**Kick-off: 80 mm synchronous servo motor with encoder**

Our largest customer builds packaging machines and reopens our prices every autumn. It wants one motor for its pick-and-place axes, at 8,000 a year. Works cost must be €180 or less, with room to fall 3% a year.

**Rating.** 2.45 Nm at 2,100 rpm (540 W) from the customer's drive, with 7.2 Nm peaks of 1 s. The drive has an 80 V DC bus and gives 8 A continuous and 26 A for 1 s. Insulation must also suit a 320 V bus. Slow moves must be smooth: cogging below 1% of rated torque. Rotor inertia at most 1.25 kg cm². No brake.

**Position.** 18 bits a turn, and turns counted through a power cut; the drive holds a buffer battery.

**Fit.**
- 80 mm square flange, 70 h7 spigot 3 mm high, four M6 screws on a 90 mm circle, put in from the motor's side.
- Plain shaft end 19 k6 by 40 mm with an M6 centre thread. Hubs seat on a 25 mm shoulder in the mounting plane.
- Two size 15 quick-lock sockets, for power and signals. The fitter must be able to turn the cable exit by hand through at least 270°.

**Room.** At most 135 mm behind the mounting face with the sockets facing the shaft. Only the connector and the label may stand outside the flange's square, the connector by 30 mm at most. Mass up to 3 kg.

**Loads and surroundings.** 400 N across the middle of the shaft end, 150 N pushing it inward, 20,000 h at rated speed without relubrication. IP54, −15 to 40 °C. The machine's aluminium plate carries heat away. Shaft and sockets must arrive protected.

**Means.** Our works turns, mills, grinds, winds, bonds and assembles. Regular suppliers cover sheet metal, forging, sand and die castings, extrusions, stampings, plastics, rubber, circuit boards, coatings and catalogue parts.

---

**1. What the numbers ask**

- Rated power is 2.45 Nm × 220 rad/s = 539 W.
- The side load acts 20 mm ahead of the mounting face. With bearing centres 11 and 95.5 mm behind it, the front bearing takes 400 × 115.5/84.5 = 547 N and the rear one 147 N.
- At the shaft end's 18.6 mm relief, bending is 400 × 20/632 = 13 MPa. Tripled for the notch, that is 38 MPa, against some 250 for C45 in fatigue. Stiffness and the customer's fits set the shaft, not strength.

**2. Getting copper into an 80 mm frame**

A one-piece stator wound by needle from the bore needs slot mouths of about 3.5 mm. The tooth pitch there is only π × 42/12 = 11 mm, so a third of the bore would be open. That costs flux and raises cogging.

I split the stator instead. A star of twelve teeth, joined at the bore by bridges just under 0.5 mm thick, takes wound bobbins from outside. A yoke is then shrunk over the tooth tips. Both are 150 laminations of 0.35 mm M270-35A, a 52.5 mm stack.

Each bobbin holds 20 turns of 0.95 mm wire in three nested layers. About 0.8 mm remains between neighbouring coils, for a 0.25 mm separator.

**3. Eight poles and one kind of coil**

Ten poles would use the copper better, but neighbouring coils would have to oppose each other, and the frequency would rise from 140 to 175 Hz. With eight poles, every third coil belongs to one phase and all are wound alike. That serves the price: one bobbin, one winding program, one connection board.

- **Torque.** The winding is sized for 0.34 Nm/A cold and 0.32 warm. Rated torque takes 2.45/0.32 = 7.7 A warm. At 26 A, 26 × 0.32 = 8.3 Nm, which leaves 13% for saturation before 7.2 Nm.
- **Voltage.** At 2,100 rpm a phase needs √((24.5 + 1.9)² + 7.1²) = 27.3 V, or 47 V between lines. The bus gives 80/√2 = 57 V. At 26 A and 135 °C, where copper has 0.36 Ω a phase, it needs √((24.5 + 9.4)² + 24²) = 41.5 V, or 72 V between lines, so the full peak holds only to about 1,550 rpm.
- **Heat.** 7.7 A in 0.71 mm² is 10.8 A/mm², and the copper loses 3 × 7.7² × 0.36 = 64 W at 135 °C. Only the machine's cooling plate can carry that off, which has to be tested.

**4. A smooth, light rotor**

Sixteen NdFeB magnets, 3.5 mm thick, sit in two rows on an eight-sided laminated core. Cogging repeats every 15°, so the rows are offset by 7.5° to oppose each other. The core's key tab lies 3.75° off a pole. Turning half the stack over gives the whole offset, so one stamping die serves both halves.

Each 7.9 g magnet pulls outward with 7 N at rated speed. Glue and a 0.2 mm glass band hold it, and 0.4 mm of running gap remains. Windows under the magnets' middles remove about 0.17 kg cm²; a solid core would bring the rotor to the inertia limit. Two aluminium rings close the windows and give metal for balancing.

**5. Bearings that leave the encoder alone**

The rear bearing is fixed and the front one floats, so heat moves the shaft's front end. A wave spring preloads the pair with 143 N. If shaft and aluminium body grow apart by 0.08 mm, the preload changes by only 0.08 × 130 = 10 N.

The rear bearing carries 143 + 150 = 293 N along the shaft. A 6202, rated about 7.7 kN, lasts about 23,000 h; a 6002 of the same bore would last about 12,000 h. The 25 mm hub shoulder leads to a 6005 in front. Both are sealed and greased for life.

**6. Counting turns in 12 mm**

An encoder with its own bearings and turn gear takes some 35 mm, which would make the motor about 144 mm long. A bearingless inductive encoder takes 12.3 mm, and the drive's battery keeps its turn count. Its 0.9 mm gap follows from four faces on shaft and rear shield, each held to 0.05 mm, and from the rear bearing's width, so nobody sets it at assembly. With the bearing's 0.12 mm these add up to 0.3 mm, which the encoder's maker must still allow.

**7. A body from one extrusion and three castings**

A one-piece cast can would need 1.4 mm of draft a side over 82 mm, all to be bored away. An extruded 6061 housing has none, and its die forms the eight screw ports and the corner recesses for the M6 heads. An iron housing would add nearly half a kilogram.

The shields and cover are die-cast A380: at 8,000 a year the tools pay, because little besides seats, joint faces and holes is machined. Turned lips centre the shields.

The yoke is 0.09 mm oversize in the housing's 74 mm bore. Aluminium outgrows steel, so the smallest fit reaches zero near 125 °C. A 3 mm pin in a yoke notch then holds the peak torque: 7.2/0.037 = 195 N, 28 MPa in shear. Its wear in the notch under reversing peaks is still to be tested.

**8. Keeping water out and voltage in**

O-rings seal lips and swivel, and a gasket seals the connector's foot. At the shaft, a 0.25 mm gap 2.1 mm long leads to a greased pocket and the bearing's seal. A lip seal would add drag and wear.

The winding sensor shares the signal socket with the encoder. An insulating cap and epoxy over its joints separate it from the winding, with the 320 V bus in mind.

**9. Cables**

The bought twin connector lies flat, 20.7 mm high, and turns 300° between stops. A four-layer ring board joins the 24 coil ends. Two keyed headers on it reach through the rear shield, so phases and sensor plug in from the encoder room. Leads are cut 25 mm longer than their path, for plugging in and for the swivel. The earth lead is screwed to bare metal.

**Making**

- Housing: extruded, sawn, bored, tapped, painted.
- Shields and cover: die-cast, turned, drilled, painted.
- Shaft: C45, turned, keyway milled, five seats ground between centres.
- Laminations: stamped and bonded; the yoke's rim is ground in the stack.
- Bobbins: moulded in PPS-GF40. Coils: wound on them.
- Balance rings: turned. Bearing retainer: stamped, tapped, zinc plated.
- Label, separators and gasket: die-cut. Shaft cap: moulded.
- Bought: magnets, band, bearings, spring, encoder, connector, headers, sensor, seals, fasteners.

**Assembly and service**

1. Wind the bobbins, push them on the teeth, add separators, drop the yoke on at 180 °C.
2. Solder the ring board, varnish, bake and test.
3. Press the pin into the housing; drop the stator in with the housing at 160 °C.
4. Build, band and balance the rotor; press on the front bearing.
5. Clamp the rear bearing in its shield and screw the shield on.
6. Guide the rotor in between centres, against the magnets' pull. Add spring and front shield, then the circlip.
7. Fit encoder and connector, plug in, screw on the earth lug, close the cover.
8. Test; add label and transport caps.

For service, the cover gives access to encoder, plugs and earth.

**Check against the brief**

| Target | Verdict |
|---|---|
| 2.45 Nm at 2,100 rpm, 8 A | To be tested on the cooling plate; 7.7 A warm leaves 4% |
| 7.2 Nm for 1 s | Missed at 2,100 rpm, where 26 A needs 72 V warm and the bus gives 57 V; to be tested up to about 1,550 rpm. The 14 A contacts allow no longer peak, and their maker must confirm this one |
| 80 V bus | Met by calculation at rated torque, 47 of 57 V |
| 320 V insulation | To be tested |
| Cogging below 1% | To be tested; estimate 0.4% |
| Inertia 1.25 kg cm² | To be tested; estimate 1.1 |
| 18 bits, turns kept | Met by the encoder's rating with the drive's battery, provided its maker allows the gap's 0.3 mm spread |
| Flange, shaft end and sockets | Met: 80 mm square, spigot 70 h7 × 3, M6 holes on 90 mm; shaft 19 k6 × 40, M6 thread, 25 mm shoulder; two size 15 sockets |
| Cable exit 270° | Met, 300° |
| 135 mm long | Met, 121.3 over the cover's screw heads |
| Inside the flange's square; connector 30 mm | Met, 20.7, or 23.2 with caps. Turned aside or back, the connector overhangs the body |
| 3 kg | About 2.5 kg, to be weighed |
| Shaft loads, 20,000 h | About 23,000 h at the rear bearing by calculation, but under 20,000 h if the preload passes about 165 N, so the spring's tolerances must be worked out; grease life to be tested |
| IP54, −15 to 40 °C | To be tested; the shaft gap is the weak place, most of all with the shaft up. If it leaks, it needs a lip seal |
| Protected delivery | Met, three caps |
| €180 | Not costed, nor is the 3% a year; both need suppliers' prices and works times. Served by one coil type, one rotor die, the extrusion and the castings |

Two more trade-offs remain. The yoke's grip on the teeth needs stamping dies that hold about 0.02 mm. The housing wall is only 1.8 mm at the recess roots. At −15 °C the tightest fit, 0.16 mm, puts about 0.16/74 × 70,000 = 150 MPa on the wall on average and more on the roots, which yield at 240. Their stress must be worked out, then tested cold; if it is too high, the wall must grow or the fit shrink.

Before release, the customer must say whether its axes need 7.2 Nm above 1,550 rpm, since fewer turns would break the drive's 8 A limit. If they do, its drive needs a bus that stays above 72 × √2 = 102 V during peaks, or must weaken the field, which has to be tested within the same 26 A. The model doesn't have either change yet: it still shows the motor as designed for the 80 V bus.

design.py (build123d, millimetres) builds the pieces and their assembly, and ends with product, the parts list, where each made piece names the folder of its shop programs. Its other words: bodies: what moves as one, the first standing still; joins: how the copies of a body hold; joints: a tree, each at 0 in the pose drawn; holds_by: the pair that keeps a setting, or hand, or load; flexible: thin and springy; stops: copies that meet at the end of a range; cables: drawn only; order: each copy with the way it comes from, and how far; show: about six seconds of the product at work; stands: false if it is held, hung or bolted down; mounted: what a wall, door or bench holds; in_place: wound, tied or threaded where it sits; carries: the load of its use; yearly: how many are made in a year; spec: the ratings, loads, sizes and flows of such a product; drives: what moves each axis; tolerances: datums, sizes and fits that matter, by piece. Part 1 of 3:

FILE: design.py
"""Synchronous servo motor: 80 mm flange, 12 teeth, 8 poles, 2.45 Nm at 2100 rpm, with encoder and swivel connector.

Pieces on the motor's axis are built with Z along it, toward the shaft end, and Y toward the connector.
"""
import functools
import math

from build123d import *


# Body
FRAME = 80
FLANGE_T, HOUSING_L, SHIELD_L, COVER_T = 8, 82, 25.5, 5
LOBE = 26  # half the width of a flat, up to the corner recess
RECESS_R, EDGE_R = 5, 1.5
DRAFT, CORE_DRAFT, CAST_R, STOCK = 1, 2, 1.2, 0.5
LEAD_IN = 0.5
PORT_PCD, PORT_ANGLE, PORT_D = 85, 31.5, 3  # eight screw ports run the housing's length
M3_CLEAR, M4_CLEAR = 3.4, 4.5
BODY_SCREW_L, BODY_THREAD_L, BODY_DRILL_D, BODY_DRILL_L = 12, 11, 3.3, 12.5
DOWEL_D, DOWEL_L, DOWEL_OUT, DOWEL_PILOT_D, DOWEL_HOLE_D, DOWEL_HOLE_DEPTH = 4, 8, 3, 3.8, 4.2, 4

# Mounting face of the 80 mm servo frame: spigot 70 h7 and four M6 on PCD 90
FLANGE_R = 3.5
SPIGOT_D, SPIGOT_H = 70, 3
RIM_D, RECESS_Z = 60, -0.6  # the floor lies behind the shaft's shoulder, so a hub runs clear of it
BOLT_PCD, BOLT_D = 90, 6.6
COUNTERBORE_D, COUNTERBORE_DEPTH = 10, 5

# Lips that centre shields and cover, each with an O-ring of 1.5 cord
FRONT_BORE, STATOR_BORE, COVER_BORE = 73, 74, 67
LIP_L, LIP_WALL, LIP_PLAY = 4.6, 2.9, 0.03
CORD, GROOVE_W, GROOVE_DEPTH, GROOVE_AT = 1.5, 2, 1.15, 1.1
COVER_PLAY, COVER_GROOVE_DEPTH = 0.12, 1.22  # the cover carries no bearing and comes off for service; its O-ring is greased
LIP_RELIEF = 1.6  # keeps the rear lip 2 from the winding's solder joints

# Ball bearings 6005 and 6202: bore, outside, width, inner ring's outside
FRONT_BEARING, REAR_BEARING = (25, 47, 12, 32), (15, 35, 11, 21.4)
BEARING_PRESS, BEARING_PLAY = 0.01, 0.01
FRONT_WALL_Z, FRONT_POCKET_Z, FRONT_BOSS_Z, FRONT_BOSS_D = -3, -3, -15, 53.5
SHAFT_HOLE_D, SHAFT_HOLE_EDGE = 25.5, 0.3  # a gap seal, 0.25 by 2.1, before the greased spring pocket and the bearing's own seal
WAVE_D, WAVE_W, WAVE_T, WAVE_H, WAVE_PRELOAD, WAVES = 46, 3.6, 0.5, 2, 0.2, 4  # 130 N/mm and 3.1 high when free, drawn only 0.2 higher than it sits
RIB_T, RIB_R = 2.5, 0.6

# Rear shield, from its joint with the housing
POCKET_Z, POCKET_X, POCKET_Y, POCKET_R, POCKET_EDGE_R = -5, 32.4, 18, 4.2, 1
PAD_W = 44.6  # milled flat under the connector
WEB_Z, WEB_FACE_D = -0.2, 56  # the bearing stands proud of the web, so the retainer clamps it
ROOM_D, ROOM_Z, ROOM_DRAFT = 65.2, -2.8, 1.5  # encoder room
BOSS_D, BOSS_Z, BOSS_FACE_D, RIB_Z = 43.5, -14.5, 64.2, -9
SHOULDER_D = 30
FRONT_CORE_D, FRONT_CORE_L, REAR_CORE_D, REAR_CORE_L, REAR_CORE_X = 3.8, 11, 5, 17, 15.8
POST_PCD, POST_D = 44, 7.8
RETAINER_ANGLES, ENCODER_ANGLES, RIB_ANGLES = (30, 150, 270), (0, 180), (0, 180, 225, 270, 315)
EARTH_R, EARTH_ANGLE, LOCK_WASHER_T = 28.4, 52, 0.4
WINDOW_R, WINDOW_ANGLE, WINDOW_L, WINDOW_W, WINDOW_CORNER_R = 26.6, 90, 22, 7, 2.2  # the stator's two headers reach through it
RETAINER_T, RETAINER_SCREW_L = 3, 18  # the screws get 0.45 Nm, which clamps the bearing with 2.4 kN
SMALL_SCREW_L, SMALL_THREAD_L = 8, 8.5  # M3, for cover, encoder and earth
OUTLET_D, OUTLET_DEPTH = 13, 9

# Rear cover
COVER_RIM, COVER_BEVEL, COVER_WALL = 3.2, 1.3, 2.2
COVER_SCREW_X, COVER_SCREW_Y, COVER_SEAT_Z, COVER_SEAT_R = 22, 35, -2.8, 3.6
PRY_X, PRY_Y, PRY_W, PRY_DEPTH = 9, -40.5, 8, 1.2  # two notches on the underside take a screwdriver

# Stator, sized with the rotor for 20.2 V at 1000 rpm, 0.34 Nm/A (0.32 warm) and 2.1 mH
LAMINATION_T, LAYERS = 0.35, 150
STACK_L = LAMINATION_T * LAYERS
STACK_Z = -23.5  # front face of both cores
TEETH, BORE_D, BRIDGE = 12, 42, 0.4
TOOTH_W, TOOTH_ROOT, TOOTH_SEAT, TIP_D, TOOTH_TIP_W = 5.8, 22.4, 0.8, 67, 3.8
YOKE_FLAT, TOOTH_PRESS, SEAT_MOUTH, STATOR_SHRINK = 32.7, 0.03, 5.9, 0.09  # the yoke grips each tooth's tip with about 3 kN
STATOR_PIN_D, STATOR_PIN_L, STATOR_PIN_Z, STATOR_PIN_PLAY = 3, 4, -72, 0.1  # under the label; it clocks the yoke by its notch, and backs up the shrink fit
BOBBIN_L, BOBBIN_WALL, BOBBIN_PLAY, BOBBIN_REAR = 10.1, 0.8, 0.08, 6  # the ring lies on the rear ends, 2 clear of the end turns
INNER_FLANGE_FRONT, OUTER_FLANGE_FRONT = 4.5, 6.5
BOBBIN_CORE_W, BOBBIN_CORNER_R, PLASTIC_R, PLASTIC_DRAFT = 7.6, 1.2, 0.3, 0.6
WIRE_D, WIRE_PITCH = 0.95, 1.04  # the wire is drawn bare, at the pitch of its grade 2 enamel
WINDING = (range(14, -1, -2), range(1, 14, 2), range(14, 3, -2))  # places of each layer in half pitches, in the order wound: 20 turns, nested
TAIL_X, TAIL_BEND, START_JOG, FINISH_JOG = 32.3, 1.5, (0.4, 2), 3.4  # both wire ends step out into slots in the bobbin's posts
WIRE_POST_W, WIRE_POST_T, WIRE_POST_FROM, WIRE_SLOT_W, WIRE_SLOT_FROM = 2.8, 2, 0.4, 1, (0.1, 2.4)  # a slot pinches the enamelled wire
PEG, PEG_D, PEG_L, PEG_PLAY = (32.7, -0.9), 1.8, 2.8, 0.1  # it enters the ring ahead of the wire ends
SEPARATOR_T, SEPARATOR_FROM, SEPARATOR_W, SEPARATOR_OVER = 0.25, 22.2, 11.3, 5
RING_D, RING_BORE, RING_T, RING_HOLE_D, WIRE_OVER = 69.5, 45, 1.6, 1.3, 0.8
SENSOR_R, SENSOR_ANGLE, SENSOR_L, SENSOR_W = 27.5, 120, 4, 2.4  # on the ring, against a coil's end turns
POTTING_R, POTTING_FROM, POTTING_ARC, POTTING_W, POTTING_T, SENSOR_PIN_OVER = 26.8, 102, 20, 5.4, 0.9, 0.4  # resin over the sensor's lands, tracks and pins

# Headers on the ring: place along the window, length, poles, pitch, pin
PHASE_HEADER, SENSOR_HEADER = (-3.5, 12.4, 3, 3.5, 1.1), (6.6, 6.2, 2, 2.5, 0.6)
HEADER_W, HEADER_H, HEADER_WALL, HEADER_DEPTH, HEADER_HOLE_PLAY, HANDLE_L = 5, 9.5, 0.7, 6, 0.3, 4
HEADER_PIN_OUT, CRIMP_WALL = 4.5, 0.35

# Rotor
POLES, CORE_FLAT, SKEW = 8, 16.9, 7.5
MAGNET_W, MAGNET_T, MAGNET_GAP, MAGNET_PLAY, NIB_H = 12.8, 3.5, 0.25, 0.08, 0.7
BAND_T = 0.2  # leaves 0.4 of running gap
CORE_SEAT_D, CORE_PLAY, RING_PRESS = 22, 0.1, 0.06
SPOKE_FROM, SPOKE_TO, SPOKE_ARC, LIGHTENING_FLOOR, LIGHTENING_TIP_R = 11.8, 13.3, 3.4, 12.2, 1.9  # under each magnet's middle, where no flux runs, the core is open
KEY_W, KEY_DEPTH, KEY_PLAY = 4, 1.5, 0.05
BALANCE_D, BALANCE_T, BALANCE_EDGE = 36, 3, 0.3

# Shaft: plain end 19 k6 x 40 to IEC 60072, with its shoulder in the mounting plane and centre thread DIN 332 M6, under its cap
SHAFT_D, SHAFT_FIT, SHAFT_L, CENTRE_THREAD, CENTRE_THREAD_L = 19, 0.01, 40, 6, 16
COLLAR_D, NECK_D, CENTRE_MOUTH = 29, 19, 1.3
RELIEF_W, NARROW_RELIEF_W, RELIEF_DEPTH = 2, 0.9, 0.2
CIRCLIP_GROOVE_D, CIRCLIP_GROOVE_W, CIRCLIP_T, CIRCLIP_PLAY = 14.3, 1.1, 1, 0.04  # DIN 471 15 x 1
STUB_D, STUB_L, STUB_PLAY = 6, 4.5, 0.01

# Encoder, inductive, without bearings
ENCODER_D, ENCODER_L, ENCODER_PILOT, ENCODER_SEAT_D, ENCODER_SEAT_DEPTH = 36.83, 12.3, 1, 36.85, 1.2
ENCODER_EAR_T, HUB_D, HUB_L, WASHER_T = 2, 11, 6.5, 0.5
SCALE_D, SCALE_AT, SCALE_T, SCALE_GAP = 30, 3.5, 1.2, 0.9
PLUG_W, PLUG_L, PLUG_H, PLUG_Y, PLUG_WALL, PLUG_GRIP, CHIP_ROOM = 9, 7, 3, 16.5, 0.6, 0.06, 4.2

# Shaft cap
CAP_D, CAP_Z, CAP_L, CAP_WALL, CAP_GRIP = 22.4, 0.8, 45, 1.4, 0.35
CAP_COLLAR_D, CAP_COLLAR_T, CAP_DRAFT = 35, 2.2, 0.5
RIDGE_W, RIDGE_H, RIDGE_ANGLE = 8.8, 14.2, 102

# Connector, from the point where its swivel axis leaves the top face
SWIVEL_X, SWIVEL_RANGE = -102.7, 300
FOOT_L, FOOT_W, FOOT_R, FOOT_BULGE_D, FOOT_H, FOOT_SEAT_H = 24, 20.5, 2.2, 22, 5, 3.2
FOOT_SCREW_X, FOOT_SCREW_Y, FOOT_SCREW_L, FOOT_THREAD_L, FOOT_DRILL_L = 10, 8, 8, 5.5, 6.2
COLUMN_D, COLUMN_H = 20.2, 8.3
SWIVEL_D, SWIVEL_PLAY, SWIVEL_Z, SWIVEL_SEAL_Z, SNAP_Z, SNAP_WIRE = 17, 0.1, 1.6, 6.4, 4.1, 1
STOP_ARC, STOP_H = 30, 1.3
GASKET_D, GASKET_BORE, GASKET_T, GASKET_SQUEEZE = 19.2, 13, 1, 0.2
HEAD_R, HEAD_FLARE, HEAD_L, HEAD_Z, HEAD_H, HEAD_WALL = 12.5, 25, 35.3, 8.4, 20.7, 1.6
BARREL_D, BARREL_Y, BARREL_Z = 18.2, 9.4, 12.1
SPINE_L, SPINE_W, SPINE_H, SPINE_R, SPINE_BEVEL, VALLEY_Z = 17.6, 13, 20.1, 12, 20, 14.5
SWEEP_R, BELLY_FROM, BELLY_TO = 15.7, 7, 16  # the barrels pass over the foot's screws
SEAM = ((-13, 19.7), (12.3, 13.3), (30.5, 2.6))
NOTCH_X, NOTCH_Y, NOTCH_R, NOTCH_H = 0.7, 15.6, 2.9, 15
GRIP_RIBS = ((50, 9.2), (32, 12.3), (12, 15.5), (-14, 25))  # angle above the barrel's centre, and where it starts
LID_SCREW_X, LID_SCREW_L, LID_BOSS_D = 11.8, 10, 6
LID_SEAL_W, LID_SEAL_T, LID_SEAL_SQUEEZE = 0.9, 0.6, 0.12
SOCKET_D, SOCKET_L, THROAT_D = 15, 10.5, 11.4  # size 15 quick-lock sockets
INSERT_D, INSERT_X, INSERT_L = 13, 27, 10
SHROUD_D, SHROUD_L, SHROUD_PLAY = 10.8, 5, 0.2  # it puts 4 of creepage between the phases' crimps and the head
POWER_PIN_R, EARTH_PIN_ANGLE, EARTH_SPRING_T, EARTH_SPRING_W, EARTH_SPRING_PRELOAD = 3.3, 45, 0.2, 1.4, 0.2
POWER_PIN_D, SIGNAL_PIN_D, PIN_OUT, PIN_CRIMP, PIN_COLLAR, PIN_GRIP = 1.6, 0.8, 7, 2, 0.5, 0.04
SOCKET_CAP_D, SOCKET_CAP_L, GRIP_T, GRIP_D, GRIP_TAB_W, GRIP_TAB_H = 18, 12.7, 3.2, 18.7, 10, 10.8
PIP_D, PIP_H = 1.6, 0.3
SOCKET_CAP_GRIP = 0.08

LABEL_L, LABEL_W, LABEL_T, LABEL_R, LABEL_X = 60, 25, 0.1, 2, -49
LEAD_D, HARNESS_D, SENSOR_LEAD_D = 1.7, 2.8, 1


def polar(radius, angle):
    return radius * math.cos(math.radians(angle)), radius * math.sin(math.radians(angle))


def slope(angle):
    return math.tan(math.radians(angle))


def turned(corners, angle):
    """Corners (x, y, ...) turned about the axis."""
    c, s = polar(1, angle)
    return [(x * c - y * s, x * s + y * c, *rest) for x, y, *rest in corners]


def around(corners, count):
    """The corners of one sector, repeated all round."""
    return [corner for k in range(count) for corner in turned(corners, 360 * k / count)]


def both_sides(corners):
    """Corners above the X axis, led in by their mirror image."""
    return [(x, -y, *rest) for x, y, *rest in reversed(corners)] + list(corners)


def tooth_tip(diameter):
    """The corners of a tooth's tip, or of its seat in the yoke: an arc of this diameter between two small radii."""
    radius, half = diameter / 2, math.asin((TOOTH_TIP_W / 2 - 0.3) / (diameter / 2))
    edge = (radius - TOOTH_TIP_W / 2 * math.sin(half)) / math.cos(half)
    return [(edge, -TOOTH_TIP_W / 2, 0.5), (radius / math.cos(half), 0, radius), (edge, TOOTH_TIP_W / 2, 0.5)]


def flanked(tip, corners):
    """A tip between these corners above the X axis and their mirror image."""
    return [*both_sides(corners)[:len(corners)], *tip, *corners]


def header_pins(header):
    """A header's pins, from its own centre."""
    _, _, poles, pitch, _ = header
    return [(0, (k - (poles - 1) / 2) * pitch) for k in range(poles)]


def terminals(header):
    """Where a header's pins stand on the ring."""
    return turned([(WINDOW_R, header[0] + y) for _, y in header_pins(header)], WINDOW_ANGLE)


# Stations along the axis, from the mounting face
HOUSING_Z = -FLANGE_T - HOUSING_L
COVER_Z = HOUSING_Z - SHIELD_L
FRONT_BEARING_Z = FRONT_WALL_Z - WAVE_H - FRONT_BEARING[2]
REAR_BEARING_Z = HOUSING_Z - REAR_BEARING[2]
STACK_MID, STACK_END = STACK_Z - STACK_L / 2, STACK_Z - STACK_L
COLLAR_Z = STACK_Z + BALANCE_T
CORE_SEAT_Z = STACK_END - BALANCE_T - 2 * LEAD_IN
RING_Z = STACK_END - BOBBIN_REAR
HEADER_Z = RING_Z - RING_T
ENCODER_Z = HOUSING_Z + BOSS_Z + ENCODER_PILOT
SHAFT_TAIL = ENCODER_Z - STUB_L
OUTLET_Z = SWIVEL_X - HOUSING_Z

# Hole patterns
CENTRE = [(0, 0)]
PORTS = around(both_sides([polar(PORT_PCD / 2, PORT_ANGLE)]), 4)
FRONT_SCREWS = around([polar(PORT_PCD / 2, PORT_ANGLE)], 4)
REAR_SCREWS = around(both_sides([polar(PORT_PCD / 2, PORT_ANGLE)]), 2)
LOBE_PORTS, LOBE_CORES = turned(REAR_SCREWS, 90), around(both_sides([(REAR_CORE_X, COVER_SCREW_Y)]), 2)
FRONT_DOWEL, REAR_DOWEL = polar(PORT_PCD / 2, 90 - PORT_ANGLE), polar(PORT_PCD / 2, 270 - PORT_ANGLE)
BOLTS = around([polar(BOLT_PCD / 2, 45)], 4)
COVER_SCREWS = around(both_sides([(COVER_SCREW_X, COVER_SCREW_Y)]), 2)
RETAINER_SCREWS = [polar(POST_PCD / 2, angle) for angle in RETAINER_ANGLES]
ENCODER_SCREWS = [polar(POST_PCD / 2, angle) for angle in ENCODER_ANGLES]
EARTH_SCREW = polar(EARTH_R, EARTH_ANGLE)
FOOT_SCREWS = around(both_sides([(FOOT_SCREW_X, FOOT_SCREW_Y)]), 2)
PRY_NOTCHES = [(-PRY_X, PRY_Y), (PRY_X, PRY_Y)]
NOTCHES = [(NOTCH_X, -NOTCH_Y), (NOTCH_X, NOTCH_Y)]
TOOTH_ANGLES = [360 * k / TEETH for k in range(TEETH)]
POLE_ANGLES = [360 * k / POLES for k in range(POLES)]
POWER_PINS = around([polar(POWER_PIN_R, EARTH_PIN_ANGLE)], 4)
SIGNAL_PINS = around([polar(4.4, 90)], 9) + around([polar(1.7, 90)], 3)

# Outlines, as corners (x, y, radius)
HOUSING_OUTLINE = around([(FRAME / 2, LOBE, EDGE_R), (LOBE, LOBE, RECESS_R), (LOBE, FRAME / 2, EDGE_R)], 4)
RETAINER_OUTLINE = around([(*polar(28, RETAINER_ANGLES[0]), 5), (*polar(24, RETAINER_ANGLES[0] + 60), 16)], 3)
TOOTH_OUTLINE = around([*flanked(tooth_tip(TIP_D + TOOTH_PRESS), [(YOKE_FLAT, TOOTH_W / 2, 0.5), (TOOTH_ROOT, TOOTH_W / 2, 0.2), (TOOTH_ROOT, TOOTH_W / 2 + TOOTH_SEAT, 0.5)]),
                        (*polar(BORE_D / 2 + BRIDGE, 180 / TEETH), 0.5)], TEETH)
YOKE_OUTLINE = around([*flanked(tooth_tip(TIP_D), [(YOKE_FLAT, SEAT_MOUTH / 2, 0.5)]), (YOKE_FLAT, YOKE_FLAT * slope(180 / TEETH), 1)], TEETH)
YOKE_NOTCH = both_sides([(FRAME / 2 - STATOR_PIN_L - STATOR_PIN_PLAY, (STATOR_PIN_D + STATOR_PIN_PLAY) / 2, 0.3), (FRAME / 2, (STATOR_PIN_D + STATOR_PIN_PLAY) / 2, 0)])
CORE_OUTLINE = around(both_sides([(CORE_FLAT, MAGNET_W / 2 + MAGNET_PLAY, 0), (CORE_FLAT + NIB_H, MAGNET_W / 2 + MAGNET_PLAY, 0.2)]), POLES)
LIGHTENING_OUTLINE = [(LIGHTENING_FLOOR, 0, CORE_SEAT_D / 2),
                      *flanked([(CORE_FLAT, 0, LIGHTENING_TIP_R)], [(*polar(radius, (360 / POLES - SPOKE_ARC) / 2), 0.5) for radius in (SPOKE_TO, SPOKE_FROM)])]

# The wire's places in a slot, as (radius, offset from the tooth's middle, layer), in the order wound
WIRE_FROM, LAYER_STEP = TOOTH_ROOT + BOBBIN_L / 2 - WINDING[0][0] * WIRE_PITCH / 4, WIRE_PITCH * math.cos(math.radians(30))
TURNS = [(WIRE_FROM + place * WIRE_PITCH / 2, (BOBBIN_CORE_W + WIRE_PITCH) / 2 + layer * LAYER_STEP, layer) for layer, places in enumerate(WINDING) for place in places]
COIL_START, COIL_FINISH = (TAIL_X, TURNS[0][1]), (TAIL_X, -TURNS[-1][1])
SENSOR_H = BOBBIN_REAR - (TURNS[-1][1] - BOBBIN_CORE_W / 2 + BOBBIN_CORNER_R + WIRE_D / 2)
MAGNET_L = STACK_L / 2 - MAGNET_GAP
MAGNET_R = CORE_FLAT + MAGNET_T


def rear_outline(inset=0):
    """The outline behind the body screws' pockets, drawn in all round by inset."""
    quarter = [(FRAME / 2, POCKET_Y, POCKET_EDGE_R), (POCKET_X, POCKET_Y, POCKET_R), (POCKET_X, LOBE, POCKET_EDGE_R),
               (LOBE, LOBE, RECESS_R), (LOBE, FRAME / 2, EDGE_R)]
    return around(both_sides([(x - inset, y - inset, radius) for x, y, radius in quarter]), 2)


def rounded(corners, z=0):
    """A sketch at height z through corners (x, y, radius)."""
    with BuildSketch(Plane.XY.offset(z)) as sketch:
        with BuildLine():
            FilletPolyline([corner[:2] for corner in corners], radius=[corner[2] for corner in corners], close=True)
        make_face()
    return sketch.sketch


def section(points):
    """A half section through points (radius, z), to be revolved about Z; a third number rounds that corner."""
    radii = [point[2] if len(point) > 2 else 0 for point in points]
    with BuildSketch(Plane.XZ) as sketch:
        with BuildLine():
            if any(radii):
                FilletPolyline([point[:2] for point in points], radius=radii, close=True)
            else:
                Polyline(points, close=True)
        make_face()
    return sketch.sketch


def cleared(contour, z):
    """The section between a turned contour and the height z: what the tool takes away."""
    ends = [(r, z) for r, height in (contour[-1], contour[0]) if height != z]
    return section([*contour, *ends])


def discs(places, diameter, z=0):
    """A sketch of circles at height z."""
    with BuildSketch(Plane.XY.offset(z)) as sketch:
        with Locations(*places):
            Circle(diameter / 2)
    return sketch.sketch


def lip(bore, z, way, play=LIP_PLAY):
    """The turned contour of a lip, from its end face over the lead-in to the joint face at z."""
    radius = (bore - play) / 2
    steps = [(bore / 2 - LIP_WALL - 1, LIP_L), (radius - LEAD_IN, LIP_L), (radius, LIP_L - LEAD_IN), (radius, 0), (SWING, 0)]
    return [(r, z + way * along) for r, along in steps]


def groove_sizes(bore, z, way, depth=GROOVE_DEPTH):
    """A lip's O-ring groove: its root diameter, and where its two sides lie."""
    return bore - 2 * depth, z + way * GROOVE_AT, z + way * (GROOVE_AT + GROOVE_W)


def lip_groove(bore, z, way, depth=GROOVE_DEPTH):
    root, near, far = groove_sizes(bore, z, way, depth)
    return section([(root / 2, near), (bore / 2, near), (bore / 2, far), (root / 2, far)])


def blind_hole(thread, pitch, depth):
    """A tapped hole down from the origin: the thread, the drill's run-out and its point."""
    drill, bottom = (thread - pitch) / 2, -depth - 2 * pitch
    with BuildPart() as hole:
        revolve(section([(0, 0), (thread / 2, 0), (thread / 2, -depth), (drill, -depth), (drill, bottom), (0, bottom - drill * slope(31))]), Axis.Z)
    return hole.part


# ---------------------------------------------------------------- body

SWING = 57  # clears the flange's corners
FRONT_SEAT_R, REAR_SEAT_R = (FRONT_BEARING[1] + BEARING_PLAY) / 2, (REAR_BEARING[1] + BEARING_PLAY) / 2

# Turned contours, as (radius, z), each from where the tool starts
SPIGOT = [(RIM_D / 2 - 1, SPIGOT_H), (SPIGOT_D / 2 - LEAD_IN, SPIGOT_H), (SPIGOT_D / 2, SPIGOT_H - LEAD_IN), (SPIGOT_D / 2, 0), (SWING, 0)]
FRONT_SEAT = [(FRONT_BOSS_D / 2 + 1, FRONT_BOSS_Z), (FRONT_SEAT_R + LEAD_IN, FRONT_BOSS_Z), (FRONT_SEAT_R, FRONT_BOSS_Z + LEAD_IN), (FRONT_SEAT_R, FRONT_WALL_Z),
              (SHAFT_HOLE_D / 2 + SHAFT_HOLE_EDGE, FRONT_WALL_Z), (SHAFT_HOLE_D / 2, FRONT_WALL_Z + SHAFT_HOLE_EDGE), (SHAFT_HOLE_D / 2, RECESS_Z + 1)]
STATOR_SHOULDER = STACK_Z - HOUSING_Z
HOUSING_BORE = [(STATOR_BORE / 2 + LEAD_IN, 0), (STATOR_BORE / 2, 2 * LEAD_IN), (STATOR_BORE / 2, STATOR_SHOULDER), (FRONT_BORE / 2, STATOR_SHOULDER),
                (FRONT_BORE / 2, HOUSING_L - 2 * LEAD_IN), (FRONT_BORE / 2 + LEAD_IN, HOUSING_L)]
REAR_SEAT = [(WEB_FACE_D / 2 + 1, WEB_Z + 1), (WEB_FACE_D / 2, WEB_Z), (REAR_SEAT_R + LEAD_IN, WEB_Z), (REAR_SEAT_R, WEB_Z - LEAD_IN),
             (REAR_SEAT_R, -REAR_BEARING[2]), (SHOULDER_D / 2, -REAR_BEARING[2]), (SHOULDER_D / 2, BOSS_Z - 1)]
ENCODER_SEAT = [(BOSS_FACE_D / 2, BOSS_Z - 1), (BOSS_FACE_D / 2, BOSS_Z), (ENCODER_SEAT_D / 2 + 0.3, BOSS_Z), (ENCODER_SEAT_D / 2, BOSS_Z + 0.3),
                (ENCODER_SEAT_D / 2, BOSS_Z + ENCODER_SEAT_DEPTH), (SHOULDER_D / 2 - 1, BOSS_Z + ENCODER_SEAT_DEPTH)]
COVER_SEAT = [(SWING, -SHIELD_L), (COVER_BORE / 2 + LEAD_IN, -SHIELD_L), (COVER_BORE / 2, -SHIELD_L + 2 * LEAD_IN), (COVER_BORE / 2, -SHIELD_L + LIP_L + 1),
              (COVER_BORE / 2 - 1, -SHIELD_L + LIP_L + 2)]


def cast_lip(diameter, z, length):
    """The section of a cast spigot that is turned to this diameter; it rises from a fillet on the face at z."""
    radius, sunk = diameter / 2 + 1.25 * STOCK, z - math.copysign(0.1, length)
    return section([(0, sunk), (radius + 1, sunk), (radius + 1, z), (radius, z, 0.8), (radius - abs(length) * slope(CORE_DRAFT), z + length), (0, z + length)])


def cast_seat(diameter, z, length):
    """The section of a cored pocket that is bored to this diameter."""
    radius = (diameter - STOCK) / 2
    return section([(0, z), (radius, z), (radius - abs(length) * slope(CORE_DRAFT), z + length, 0.6), (0, z + length)])


def front_shield_casting():
    """The front shield as it leaves the die, with stock on the faces that are turned."""
    back, lip_end, boss_end = -FLANGE_T - STOCK, -FLANGE_T - LIP_L - STOCK, FRONT_BOSS_Z - STOCK
    boss, inside, lean = FRONT_BOSS_D / 2, FRONT_BORE / 2 - LIP_WALL, (FRONT_POCKET_Z - lip_end) * slope(1.5 * CORE_DRAFT)
    with BuildPart() as shield:
        with BuildSketch(Plane.XY.offset(back)):
            RectangleRounded(FRAME, FRAME, FLANGE_R)
        extrude(amount=STOCK - back, taper=DRAFT)
        revolve(cast_lip(SPIGOT_D, STOCK, SPIGOT_H), Axis.Z)
        revolve(section([(0, RECESS_Z), (RIM_D / 2 - LEAD_IN, RECESS_Z, CAST_R), (RIM_D / 2, SPIGOT_H + STOCK), (0, SPIGOT_H + STOCK)]), Axis.Z, mode=Mode.SUBTRACT)
        # The back is cored out between lip and bearing boss, leaving four ribs
        revolve(cast_lip(FRONT_BORE, back, -LIP_L), Axis.Z)
        revolve(section([(inside, lip_end), (inside - lean, FRONT_POCKET_Z, CAST_R), (boss + lean, FRONT_POCKET_Z, CAST_R), (boss, lip_end)]), Axis.Z, mode=Mode.SUBTRACT)
        extrude(discs(CENTRE, FRONT_BOSS_D, lip_end), amount=boss_end - lip_end, taper=CORE_DRAFT)
        with BuildSketch(Plane.XY.offset(FRONT_POCKET_Z + 0.1)):
            with PolarLocations((boss + inside) / 2, 4, 45):
                Rectangle(inside - boss + 2, RIB_T)
        extrude(amount=back - FRONT_POCKET_Z, taper=1.5 * CORE_DRAFT)
        fillet(shield.edges(Select.NEW), RIB_R)
        revolve(cast_seat(FRONT_BEARING[1], boss_end, FRONT_WALL_Z - FRONT_BOSS_Z), Axis.Z, mode=Mode.SUBTRACT)
        extrude(discs(CENTRE, SHAFT_HOLE_D - STOCK, RECESS_Z), amount=FRONT_WALL_Z - STOCK - RECESS_Z, taper=2 * CORE_DRAFT, mode=Mode.SUBTRACT)
        extrude(discs(BOLTS, BOLT_D - STOCK, STOCK), amount=back - STOCK, taper=1.5 * CORE_DRAFT, mode=Mode.SUBTRACT)
    return shield.part


def make_front_shield():
    with BuildPart() as shield:
        add(front_shield_casting())
        revolve(cleared(SPIGOT, 2 * SPIGOT_H), Axis.Z, mode=Mode.SUBTRACT)
        revolve(cleared(lip(FRONT_BORE, -FLANGE_T, -1), FRONT_BOSS_Z), Axis.Z, mode=Mode.SUBTRACT)
        revolve(lip_groove(FRONT_BORE, -FLANGE_T, -1), Axis.Z, mode=Mode.SUBTRACT)
        # The bearing floats in its seat, and the shaft leaves through a gap seal
        revolve(cleared([*FRONT_SEAT, (0, FRONT_SEAT[-1][1])], FRONT_BOSS_Z - 1), Axis.Z, mode=Mode.SUBTRACT)
        with Locations(*BOLTS):
            Hole(BOLT_D / 2)
        with Locations(*FRONT_SCREWS):
            CounterBoreHole(M4_CLEAR / 2, COUNTERBORE_D / 2, COUNTERBORE_DEPTH)
        extrude(discs([FRONT_DOWEL], DOWEL_HOLE_D, -FLANGE_T), amount=DOWEL_HOLE_DEPTH, mode=Mode.SUBTRACT)
    return shield.part


def make_stator_housing():
    with BuildPart() as housing:
        extrude(rounded(HOUSING_OUTLINE), amount=HOUSING_L)
        # The stator stops on the step in the bore
        revolve(section([(0, 0), *HOUSING_BORE, (0, HOUSING_L)]), Axis.Z, mode=Mode.SUBTRACT)
        extrude(discs(PORTS, PORT_D), amount=HOUSING_L, mode=Mode.SUBTRACT)
        # Each end has four ports drilled true and tapped M4 and one reamed for the dowel
        for z, way, screws, dowel in ((0, 1, REAR_SCREWS, REAR_DOWEL), (HOUSING_L, -1, FRONT_SCREWS, FRONT_DOWEL)):
            extrude(discs(screws, BODY_DRILL_D, z), amount=way * BODY_DRILL_L, mode=Mode.SUBTRACT)
            extrude(discs(screws, 4, z), amount=way * BODY_THREAD_L, mode=Mode.SUBTRACT)
            extrude(discs([dowel], DOWEL_D, z), amount=way * (DOWEL_L - DOWEL_OUT), mode=Mode.SUBTRACT)
            extrude(discs([dowel], DOWEL_PILOT_D, z), amount=way * (DOWEL_L - DOWEL_OUT + 1), mode=Mode.SUBTRACT)
        # The stator's pin is reamed through the wall
        with Locations(Plane((FRAME / 2, 0, STATOR_PIN_Z - HOUSING_Z), z_dir=(1, 0, 0))):
            Hole(STATOR_PIN_D / 2, STATOR_PIN_L)
    return housing.part


def rear_shield_casting():
    """The rear shield as it leaves the die, with stock on the faces that are turned or milled."""
    rear, boss_end, room, boss, inside = -SHIELD_L - STOCK, BOSS_Z - STOCK, ROOM_D / 2, BOSS_D / 2, STATOR_BORE / 2 - LIP_WALL
    with BuildPart() as shield:
        extrude(rounded(HOUSING_OUTLINE, STOCK), amount=POCKET_Z - STOCK, taper=DRAFT)
        extrude(rounded(rear_outline(), STOCK), amount=rear - STOCK, taper=DRAFT)
        with BuildSketch(Plane.XY.offset(STOCK)):
            Rectangle(PAD_W, FRAME / 2 + 1.5 * STOCK, align=(Align.CENTER, Align.MIN))
        extrude(amount=rear - STOCK, taper=DRAFT)
        # Lip, and the encoder room with the bearing boss, its posts, its ribs and the headers' window
        revolve(cast_lip(STATOR_BORE, STOCK, LIP_L), Axis.Z)
        revolve(section([(0, STOCK), (inside - LEAD_IN, STOCK, CAST_R), (inside, STOCK + LIP_L - LIP_RELIEF), (inside + LIP_RELIEF, STOCK + LIP_L),
                         (0, STOCK + LIP_L)]), Axis.Z, mode=Mode.SUBTRACT)
        revolve(section([(0, rear), (room + (ROOM_Z - rear) * slope(ROOM_DRAFT), rear), (room, ROOM_Z, CAST_R), (boss, ROOM_Z, CAST_R),
                         (boss - (ROOM_Z - boss_end) * slope(CORE_DRAFT), boss_end), (0, boss_end)]), Axis.Z, mode=Mode.SUBTRACT)
        with BuildSketch(Plane.XY.offset(ROOM_Z + 0.1)):
            with Locations(*RETAINER_SCREWS, *ENCODER_SCREWS):
                Circle(POST_D / 2)
            SlotCenterPoint(polar(EARTH_R + 1, EARTH_ANGLE), EARTH_SCREW, POST_D)
        extrude(amount=boss_end - ROOM_Z - 0.1, taper=CORE_DRAFT)
        with BuildSketch(Plane.XY.offset(ROOM_Z + 0.1)):
            with Locations(*[Location(polar((boss + room) / 2, angle), angle) for angle in RIB_ANGLES]):
                Rectangle(room - boss + 3, RIB_T)
        extrude(amount=RIB_Z - ROOM_Z, taper=1.5 * CORE_DRAFT)
        fillet(shield.edges(Select.NEW), RIB_R)
        with BuildSketch(Plane.XY.offset(STOCK)):
            with Locations(Location(polar(WINDOW_R, WINDOW_ANGLE), WINDOW_ANGLE)):
                RectangleRounded(WINDOW_W, WINDOW_L, WINDOW_CORNER_R)
        extrude(amount=ROOM_Z - STOCK, taper=2.5 * CORE_DRAFT, mode=Mode.SUBTRACT)
        revolve(cast_seat(REAR_BEARING[1], STOCK, -REAR_BEARING[2]), Axis.Z, mode=Mode.SUBTRACT)
        extrude(discs(CENTRE, SHOULDER_D - STOCK, boss_end), amount=STOCK - REAR_BEARING[2] - boss_end, taper=2 * CORE_DRAFT, mode=Mode.SUBTRACT)
        # The thick lobes are cored from both faces
        extrude(discs(LOBE_PORTS, FRONT_CORE_D, STOCK), amount=-FRONT_CORE_L, taper=CORE_DRAFT, mode=Mode.SUBTRACT)
        extrude(discs(LOBE_CORES, REAR_CORE_D, rear), amount=REAR_CORE_L, taper=CORE_DRAFT, mode=Mode.SUBTRACT)
    return shield.part


def make_rear_shield():
    with BuildPart() as shield:
        add(rear_shield_casting())
        with Locations((0, FRAME / 2, 0)):
            Box(FRAME, 2, FRAME, align=(Align.CENTER, Align.MIN, Align.CENTER), mode=Mode.SUBTRACT)
        revolve(cleared(lip(STATOR_BORE, 0, 1), 2 * LIP_L), Axis.Z, mode=Mode.SUBTRACT)
        revolve(lip_groove(STATOR_BORE, 0, 1), Axis.Z, mode=Mode.SUBTRACT)
        # Seats of bearing, encoder and cover
        for contour, z in ((REAR_SEAT, LIP_L), (ENCODER_SEAT, -SHIELD_L), (COVER_SEAT, -SHIELD_L - 1)):
            revolve(cleared([*contour, (0, contour[-1][1])], z), Axis.Z, mode=Mode.SUBTRACT)
        extrude(discs(REAR_SCREWS, M4_CLEAR), amount=POCKET_Z, mode=Mode.SUBTRACT)
        extrude(discs([REAR_DOWEL], DOWEL_HOLE_D), amount=-DOWEL_HOLE_DEPTH, mode=Mode.SUBTRACT)
        extrude(discs(RETAINER_SCREWS, M3_CLEAR), amount=BOSS_Z, mode=Mode.SUBTRACT)
        for z, places in ((-SHIELD_L, COVER_SCREWS), (BOSS_Z, [*ENCODER_SCREWS, EARTH_SCREW])):
            with Locations(*[Location((x, y, z), (180, 0, 0)) for x, y in places]):
                add(blind_hole(3, 0.5, SMALL_THREAD_L), mode=Mode.SUBTRACT)
        # Cable outlet and the connector's four M2.5
        with Locations(Plane((0, FRAME / 2, OUTLET_Z), x_dir=(0, 0, 1), z_dir=(0, 1, 0))):
            Hole(OUTLET_D / 2, OUTLET_DEPTH)
            with Locations(*FOOT_SCREWS):
                Hole(2.5 / 2, FOOT_THREAD_L)
                Hole(2.05 / 2, FOOT_DRILL_L)
    return shield.part


def cover_casting():
    """The rear cover as it leaves the die, with stock on lip and joint face."""
    edge, inside, floor = SHIELD_L * slope(DRAFT), COVER_BORE / 2 - LIP_WALL, COVER_WALL - COVER_T
    with BuildPart() as cover:
        loft([rounded(rear_outline(edge), STOCK), rounded(rear_outline(edge + 0.2), -COVER_RIM), rounded(rear_outline(edge + COVER_BEVEL), -COVER_T)], ruled=True)
        with BuildSketch(Plane.XY.offset(COVER_SEAT_Z)):
            with Locations(*[(x + math.copysign(COVER_SEAT_R, x), y + math.copysign(COVER_SEAT_R, y)) for x, y in COVER_SCREWS]):
                RectangleRounded(4 * COVER_SEAT_R, 4 * COVER_SEAT_R, COVER_SEAT_R)
        extrude(amount=-COVER_T, taper=-3 * CORE_DRAFT, mode=Mode.SUBTRACT)
        # Lip and hollow
        revolve(cast_lip(COVER_BORE, STOCK, LIP_L), Axis.Z)
        revolve(section([(0, floor), (inside - LEAD_IN, floor, CAST_R), (inside, LIP_L + STOCK), (0, LIP_L + STOCK)]), Axis.Z, mode=Mode.SUBTRACT)
    return cover.part


def make_rear_cover():
    with BuildPart() as cover:
        add(cover_casting())
        revolve(cleared(lip(COVER_BORE, 0, 1, COVER_PLAY), 2 * LIP_L), Axis.Z, mode=Mode.SUBTRACT)
        revolve(lip_groove(COVER_BORE, 0, 1, COVER_GROOVE_DEPTH), Axis.Z, mode=Mode.SUBTRACT)
        extrude(discs(PRY_NOTCHES, PRY_W), amount=-PRY_DEPTH, mode=Mode.SUBTRACT)
        with Locations(*COVER_SCREWS):
            Hole(M3_CLEAR / 2)
    return cover.part


def make_bearing_retainer():
    with BuildPart() as retainer:
        extrude(rounded(RETAINER_OUTLINE), amount=RETAINER_T)
        Hole(SHOULDER_D / 2)
        with Locations(*RETAINER_SCREWS):
            Hole(3 / 2)
    return retainer.part


def make_rating_label():
    with BuildPart() as label:
        with BuildSketch():
            RectangleRounded(LABEL_L, LABEL_W, LABEL_R)
        extrude(amount=LABEL_T)
    return label.part


# ---------------------------------------------------------------- stator

def make_tooth_lamination():
    with BuildPart() as lamination:
        extrude(rounded(TOOTH_OUTLINE), amount=LAMINATION_T)
        Hole(BORE_D / 2)
    return lamination.part


def make_yoke_lamination():
    with BuildPart() as lamination:
        extrude(discs(CENTRE, STATOR_BORE + STATOR_SHRINK), amount=LAMINATION_T)
        extrude(rounded(YOKE_OUTLINE), amount=LAMINATION_T, mode=Mode.SUBTRACT)
        extrude(rounded(YOKE_NOTCH), amount=LAMINATION_T, dir=(0, 0, 1), mode=Mode.SUBTRACT)
    return lamination.part


def flange_half_width(radius):
    """A bobbin's flange reaches to the phase separator."""
    return radius * slope(180 / TEETH) - SEPARATOR_T / 2 - BOBBIN_PLAY


def bobbin_body():
    """The bobbin without its wire slots. X runs out along the tooth, from the motor's axis; Z = 0 is the middle of the stack."""
    outer, window = TOOTH_ROOT + BOBBIN_L, TOOTH_W + 2 * BOBBIN_PLAY
    with BuildPart() as bobbin:
        with BuildSketch(Plane.YZ.offset(TOOTH_ROOT)):
            RectangleRounded(BOBBIN_CORE_W, STACK_L + 2 * BOBBIN_CORNER_R, BOBBIN_CORNER_R)
        extrude(amount=BOBBIN_L)
        for face, way, radius, front in ((TOOTH_ROOT, 1, TOOTH_ROOT, INNER_FLANGE_FRONT), (outer, -1, outer - BOBBIN_WALL, OUTER_FLANGE_FRONT)):
            half = flange_half_width(radius)
            edge, ridge = face + way * BOBBIN_WALL, face + way * (BOBBIN_WALL + half * slope(PLASTIC_DRAFT))
            with BuildSketch(Plane.XY.offset(-STACK_L / 2 - BOBBIN_REAR)):
                with BuildLine():
                    Polyline((face, -half), (face, half), (edge, half), (ridge, 0), (edge, -half), close=True)
                make_face()
            extrude(amount=BOBBIN_REAR + STACK_L + front, dir=(0, 0, 1))
        fillet([edge for edge in bobbin.edges() if abs(edge.center().Y) <= BOBBIN_CORE_W / 2 and abs(edge.center().Z) <= STACK_L / 2 + BOBBIN_CORNER_R
                and BOBBIN_L / 4 < abs(edge.center().X - TOOTH_ROOT - BOBBIN_L / 2) < BOBBIN_L / 2 - BOBBIN_WALL / 2], PLASTIC_R)
        with BuildSketch(Plane.YZ.offset(outer)):
            RectangleRounded(window, STACK_L + 2 * PLASTIC_R, PLASTIC_R)
        extrude(amount=-BOBBIN_L, taper=-PLASTIC_DRAFT, mode=Mode.SUBTRACT)
        # Three posts stand outside the winding space and carry the ring: one for each wire end, and one with the peg
        with BuildSketch(Plane.YZ.offset(outer)):
            with Locations(*[(y, -STACK_L / 2 - BOBBIN_REAR) for _, y in (COIL_START, PEG, COIL_FINISH)]):
                Rectangle(WIRE_POST_W, BOBBIN_REAR - WIRE_POST_FROM, align=(Align.CENTER, Align.MIN))
        extrude(amount=WIRE_POST_T - BOBBIN_WALL)
        extrude(discs([PEG], PEG_D, -STACK_L / 2 - BOBBIN_REAR), amount=-PEG_L, taper=PLASTIC_DRAFT)
        chamfer(bobbin.edges().sort_by(Axis.Z)[0], LEAD_IN)
    return bobbin.part


def make_bobbin():
    mouth, back = TOOTH_ROOT + BOBBIN_L - BOBBIN_WALL - 0.1, TAIL_X + WIRE_SLOT_W / 2
    with BuildPart() as bobbin:
        add(bobbin_body())
        for (_, y), start in zip((COIL_START, COIL_FINISH), WIRE_SLOT_FROM):
            ramp = [(mouth, start), (back, start + START_JOG[1] - START_JOG[0]), (back, BOBBIN_REAR), (mouth, BOBBIN_REAR)]
            with BuildSketch(Plane.XZ.offset(-y)):
                with BuildLine():
                    Polyline([(x, -STACK_L / 2 - behind) for x, behind in ramp], close=True)
                make_face()
            extrude(amount=WIRE_SLOT_W / 2, both=True, mode=Mode.SUBTRACT)
    return bobbin.part


def coil_corners():
    """The wire's corners (x, y, z, radius), in the order wound. It moves on at the front end, where each layer climbs over the last."""
    end, straight = STACK_L / 2, BOBBIN_CORE_W / 2 - BOBBIN_CORNER_R
    tail, (first_x, first_y, _), (last_x, last_y, _) = -end - BOBBIN_REAR - RING_T - WIRE_OVER, TURNS[0], TURNS[-1]
    corners = [(*COIL_START, tail, 0), (*COIL_START, -end - START_JOG[1], TAIL_BEND), (first_x, first_y, -end - START_JOG[0], TAIL_BEND)]
    for (x, y, layer), (next_x, next_y, next_layer) in zip(TURNS, TURNS[1:]):
        front, bend = end + first_y - straight + (layer + next_layer) * WIRE_PITCH, next_y - straight
        corners += [(x, y, front, y - straight), (next_x, -next_y, front, bend), (next_x, -next_y, -end - bend, bend), (next_x, next_y, -end - bend, bend)]
    return [*corners[:-2], (last_x, -last_y, -end - FINISH_JOG, TAIL_BEND), (*COIL_FINISH, -end - FINISH_JOG, TAIL_BEND), (*COIL_FINISH, tail, 0)]


def make_coil():
    corners = coil_corners()
    with BuildPart() as coil:
        with BuildLine() as wire:
            FilletPolyline([corner[:3] for corner in corners], radius=[corner[3] for corner in corners[1:-1]])
        with BuildSketch(Plane(corners[0][:3])):
            Circle(WIRE_D / 2)
        sweep(path=wire.wire())
    return coil.part


def make_phase_separator():
    with BuildPart() as separator:
        with BuildSketch():
            RectangleRounded(SEPARATOR_W, STACK_L + 2 * SEPARATOR_OVER, 1)
        extrude(amount=SEPARATOR_T)
    return separator.part


def make_connection_ring():
    with BuildPart() as ring:
        with BuildSketch():
            Circle(RING_D / 2)
            Circle(RING_BORE / 2, mode=Mode.SUBTRACT)
            with Locations(*around([COIL_START, COIL_FINISH], TEETH)):
                Circle(RING_HOLE_D / 2, mode=Mode.SUBTRACT)
            with Locations(*around([PEG], TEETH)):
                Circle((PEG_D + PEG_PLAY) / 2, mode=Mode.SUBTRACT)
            for header in (PHASE_HEADER, SENSOR_HEADER):
                with Locations(*terminals(header)):
                    Circle((header[4] + HEADER_HOLE_PLAY) / 2, mode=Mode.SUBTRACT)
        extrude(amount=RING_T)
    return ring.part


def make_winding_sensor():
    with BuildPart() as sensor:
        with BuildSketch():
            RectangleRounded(SENSOR_W, SENSOR_L, 0.4)
        extrude(amount=SENSOR_H)
    return sensor.part


def make_sensor_potting():
    """Solid insulation between the winding and the sensor's circuit, which shares its socket with the encoder. The sensor's cap stands out of it."""
    with BuildPart() as potting:
        with BuildSketch():
            SlotArc(CenterArc((0, 0), POTTING_R, POTTING_FROM, POTTING_ARC, mode=Mode.PRIVATE), POTTING_W)
        extrude(amount=POTTING_T)
        with Locations(Location(polar(SENSOR_R, SENSOR_ANGLE), SENSOR_ANGLE)):
            add(make_winding_sensor(), mode=Mode.SUBTRACT)
        extrude(discs(terminals(SENSOR_HEADER), SENSOR_HEADER[4]), amount=SENSOR_PIN_OVER, mode=Mode.SUBTRACT)
    return potting.part


def plug_nose(header, grip=0):
    """The outline of a plug's nose and of its header's pocket; one cut corner keys them."""
    x, y = (HEADER_W + grip) / 2 - HEADER_WALL, header[1] / 2 - HEADER_WALL
    return rounded([(x, -y, 0.4), (x, y - 1, 0), (x - 1, y, 0), (-x, y, 0.4), (-x, -y, 0.4)], -HEADER_H)


def make_header(header):
    """Z = 0 is the ring's rear face."""
    with BuildPart() as socket:
        with BuildSketch():
            RectangleRounded(HEADER_W, header[1], 1)
        extrude(amount=-HEADER_H)
        extrude(plug_nose(header), amount=HEADER_DEPTH, dir=(0, 0, 1), mode=Mode.SUBTRACT)
        extrude(discs(header_pins(header), header[4] - PIN_GRIP), amount=-HEADER_H, mode=Mode.SUBTRACT)
    return socket.part

def make_header_pin(header, over=WIRE_OVER):
    with BuildPart() as pin:
        extrude(discs(CENTRE, header[4], HEADER_DEPTH - HEADER_H - HEADER_PIN_OUT), amount=HEADER_PIN_OUT + HEADER_H - HEADER_DEPTH + RING_T + over)
        chamfer(pin.edges().filter_by(GeomType.CIRCLE), 0.2 * header[4])
    return pin.part


def make_header_plug(header):
    """It is slim enough to go down the connector's neck."""
    with BuildPart() as plug:
        extrude(plug_nose(header, PLUG_GRIP), amount=HEADER_DEPTH, dir=(0, 0, 1))
        chamfer(plug.faces().sort_by(Axis.Z)[-1].edges(), 0.3)
        with BuildSketch(Plane.XY.offset(-HEADER_H)):
            RectangleRounded(HEADER_W - HEADER_WALL, header[1] - HEADER_WALL, 1)
        extrude(amount=-HANDLE_L)
        extrude(discs(header_pins(header), header[4] + 2 * CRIMP_WALL - PIN_GRIP), amount=-HEADER_H - HANDLE_L, mode=Mode.SUBTRACT)
    return plug.part


def make_crimp_socket(header):
    """It grips a header's pin, and takes the lead in its rear end."""
    mouth = discs(CENTRE, header[4] + 2 * CRIMP_WALL, HEADER_DEPTH - HEADER_H - LEAD_IN)
    with BuildPart() as socket:
        extrude(mouth, amount=LEAD_IN - HEADER_DEPTH - HANDLE_L)
        extrude(discs(CENTRE, header[4] - PIN_GRIP), amount=HEADER_DEPTH - HEADER_H - HEADER_PIN_OUT - LEAD_IN, mode=Mode.SUBTRACT)
    return socket.part


# ---------------------------------------------------------------- rotor

def shaft_contour(stock=0):
    """The shaft's outside from the front end to the rear, as (radius, z); stock is left on the ground seats."""
    end, front, rear = (SHAFT_D + SHAFT_FIT) / 2 + stock, (FRONT_BEARING[0] + BEARING_PRESS) / 2 + stock, (REAR_BEARING[0] + BEARING_PRESS) / 2 + stock
    core, stub = (CORE_SEAT_D + RING_PRESS) / 2 + stock, (STUB_D - STUB_PLAY) / 2 + stock
    return [(end - 2 * LEAD_IN - stock, SHAFT_L), (end, SHAFT_L - 2 * LEAD_IN - stock), (end, 0), (front - 0.3 - stock, 0), (front, -LEAD_IN * (1 + stock / 0.3)),
            (front, FRONT_BEARING_Z), (COLLAR_D / 2, FRONT_BEARING_Z), (COLLAR_D / 2, COLLAR_Z), (core, COLLAR_Z),
            (core, CORE_SEAT_Z + 2 * LEAD_IN), (core - LEAD_IN - stock, CORE_SEAT_Z), (NECK_D / 2, CORE_SEAT_Z), (NECK_D / 2, HOUSING_Z), (rear, HOUSING_Z),
            (rear, ENCODER_Z + LEAD_IN + stock), (rear - LEAD_IN - stock, ENCODER_Z), (stub, ENCODER_Z), (stub, SHAFT_TAIL + 0.3 + stock), (stub - 0.3 - stock, SHAFT_TAIL)]


# Wheel reliefs at the ground shoulders, and the circlip's groove: (root diameter, front side, width)
SHAFT_GROOVES = [(SHAFT_D - 2 * RELIEF_DEPTH, RELIEF_W, RELIEF_W), (FRONT_BEARING[0] - 2 * RELIEF_DEPTH, FRONT_BEARING_Z + RELIEF_W, RELIEF_W),
                 (CORE_SEAT_D - 2 * RELIEF_DEPTH, COLLAR_Z, NARROW_RELIEF_W), (REAR_BEARING[0] - 2 * RELIEF_DEPTH, HOUSING_Z, RELIEF_W),
                 (CIRCLIP_GROOVE_D, REAR_BEARING_Z + CIRCLIP_GROOVE_W - CIRCLIP_T - CIRCLIP_PLAY, CIRCLIP_GROOVE_W), (STUB_D - 2 * RELIEF_DEPTH, ENCODER_Z, NARROW_RELIEF_W)]


def make_shaft():
    with BuildPart() as shaft:
        revolve(section([(0, SHAFT_L), *shaft_contour(), (0, SHAFT_TAIL)]), Axis.Z)
        for root, z, width in SHAFT_GROOVES:
            revolve(section([(root / 2, z), (COLLAR_D, z), (COLLAR_D, z - width), (root / 2, z - width)]), Axis.Z, mode=Mode.SUBTRACT)
        with BuildSketch(Plane.YZ.offset(CORE_SEAT_D / 2 - KEY_DEPTH)):
            SlotCenterPoint((0, (STACK_Z + CORE_SEAT_Z) / 2), (0, STACK_Z), KEY_W)
        extrude(amount=2 * KEY_DEPTH, mode=Mode.SUBTRACT)
        # Both ends are tapped, behind a 60 degree centre
        for place, thread, pitch, depth in ((Location((0, 0, SHAFT_L)), CENTRE_THREAD, 1, CENTRE_THREAD_L), (Location((0, 0, SHAFT_TAIL), (180, 0, 0)), 3, 0.5, SMALL_THREAD_L)):
            with Locations(place):
                add(blind_hole(thread, pitch, depth), mode=Mode.SUBTRACT)
                CounterSinkHole(thread / 2, CENTRE_MOUTH * thread / 2, depth, 60)
    return shaft.part


def core_bore():
    """The rotor lamination's bore, as corners. Its key tab lies half the skew off a pole, so that a stack turned over gives the whole skew."""
    radius, half, tip = (CORE_SEAT_D + CORE_PLAY) / 2, (KEY_W - KEY_PLAY) / 2, CORE_SEAT_D / 2 - KEY_DEPTH + 2 * KEY_PLAY
    root = math.degrees(math.asin(half / radius))
    step = (180 - root) / 4
    arc = [(*polar(radius / math.cos(math.radians(step / 2)), root + (k + 0.5) * step), radius - 0.05) for k in range(4)]
    return turned(both_sides([(tip, half, 0.3), (*polar(radius, root), 0), *arc]), -SKEW / 2)


def make_rotor_lamination():
    with BuildPart() as lamination:
        extrude(rounded(CORE_OUTLINE), amount=LAMINATION_T)
        extrude(rounded(core_bore()), amount=LAMINATION_T, mode=Mode.SUBTRACT)
        for angle in POLE_ANGLES:
            extrude(rounded(turned(LIGHTENING_OUTLINE, angle)), amount=LAMINATION_T, dir=(0, 0, 1), mode=Mode.SUBTRACT)
    return lamination.part


def make_magnet():
    """Bought magnetised through its thickness, in two kinds that take turns round the core: north on the arc, and reversed."""
    with BuildPart() as magnet:
        with BuildSketch():
            Circle(MAGNET_R)
            with Locations((MAGNET_R, 0)):
                Rectangle(2 * MAGNET_T, MAGNET_W, mode=Mode.INTERSECT)
        extrude(amount=MAGNET_L / 2, both=True)
    return magnet.part


def make_magnet_band():
    with BuildPart() as band:
        Cylinder(MAGNET_R + BAND_T, STACK_L)
        Hole(MAGNET_R)
    return band.part


def make_balance_ring():
    with BuildPart() as ring:
        Cylinder(BALANCE_D / 2, BALANCE_T, align=(Align.CENTER, Align.CENTER, Align.MIN))
        Hole(CORE_SEAT_D / 2)
        chamfer(ring.edges().filter_by(GeomType.CIRCLE), BALANCE_EDGE)
    return ring.part


def cap_sleeve(inset, length):
    """The cap's sleeve, with the ridge that would clear a key, drawn in all round by inset."""
    with BuildPart() as sleeve:
        with BuildSketch() as outline:
            Circle(CAP_D / 2 - inset)
            Rectangle(RIDGE_H - inset, RIDGE_W - 2 * inset, align=(Align.MIN, Align.CENTER))
            corners = outline.vertices().group_by(Axis.X)
            fillet(corners[-1], 1.4 - inset / 3)
            fillet(corners[-2], PLASTIC_R + inset / 3)
        extrude(amount=length, taper=CAP_DRAFT)
        fillet(sleeve.faces().sort_by(Axis.Z)[-1].edges(), 0.4)
    return sleeve.part


def make_shaft_cap():
    # The bore narrows until it grips the shaft's end
    mouth = SHAFT_D - CAP_GRIP + 2 * (SHAFT_L - 2 * LEAD_IN - CAP_Z) * slope(CAP_DRAFT)
    with BuildPart() as cap:
        add(cap_sleeve(0, CAP_L))
        extrude(discs(CENTRE, CAP_COLLAR_D), amount=CAP_COLLAR_T, taper=CAP_DRAFT)
        fillet(cap.faces().filter_by(Plane.XY).sort_by(Axis.Z)[1].inner_wires()[0].edges(), PLASTIC_R)
        add(cap_sleeve((CAP_D - mouth) / 2, CAP_L - CAP_WALL), mode=Mode.SUBTRACT)
    return cap.part


# ---------------------------------------------------------------- bought: bearings, encoder, small parts

def ball_track(bearing, play=0):
    """The ring that a bearing's balls run through."""
    bore, outside, width, _ = bearing
    with BuildPart() as track:
        with Locations((0, 0, width / 2)):
            Torus((bore + outside) / 4, 0.145 * (outside - bore) + play)
    return track.part


def make_inner_ring(bearing):
    bore, _, width, shoulder = bearing
    with BuildPart() as ring:
        Cylinder(shoulder / 2, width, align=(Align.CENTER, Align.CENTER, Align.MIN))
        Hole(bore / 2)
        chamfer(ring.edges().filter_by(GeomType.CIRCLE).sort_by(SortBy.RADIUS)[:2], 0.3)
        add(ball_track(bearing, 0.02), mode=Mode.SUBTRACT)
    return ring.part


def make_outer_ring(bearing):
    """One solid with its balls and its two contact seals, which lie a little below the faces"""
    _, outside, width, shoulder = bearing
    inner, outer, seal = shoulder / 2 + 0.02, outside / 2, outside / 2 - 0.07 * outside
    with BuildPart() as ring:
        half = [(inner, 0.3), (seal, 0.3), (seal, 0), (outer - 0.3, 0), (outer, 0.3)]
        revolve(section(half + [(r, width - z) for r, z in reversed(half)]), Axis.Z)
        add(ball_track(bearing))
    return ring.part


def make_wave_spring():
    height = WAVE_H + WAVE_PRELOAD
    with BuildPart() as spring:
        for angle in [7.5 * k for k in range(1, 48)]:
            rise = (height - WAVE_T) / 2 * math.sin(math.radians(WAVES * angle))
            with BuildSketch(Plane((*polar((WAVE_D - WAVE_W) / 2, angle), height / 2 + rise), x_dir=(*polar(1, angle), 0), z_dir=(*polar(1, angle + 90), 0))):
                Rectangle(WAVE_W, WAVE_T)
        loft()
    return spring.part


def make_circlip():
    with BuildPart() as clip:
        with BuildSketch():
            with Locations((0, -0.5)):
                Circle(CIRCLIP_GROOVE_D / 2 + 1.7)
            with Locations((-2.2, 8.7), (2.2, 8.7)):
                Circle(1.9)
                Circle(0.85, mode=Mode.SUBTRACT)
            Circle(CIRCLIP_GROOVE_D / 2, mode=Mode.SUBTRACT)
            Rectangle(1.2, CIRCLIP_GROOVE_D, align=(Align.CENTER, Align.MIN), mode=Mode.SUBTRACT)
        extrude(amount=CIRCLIP_T)
    return clip.part
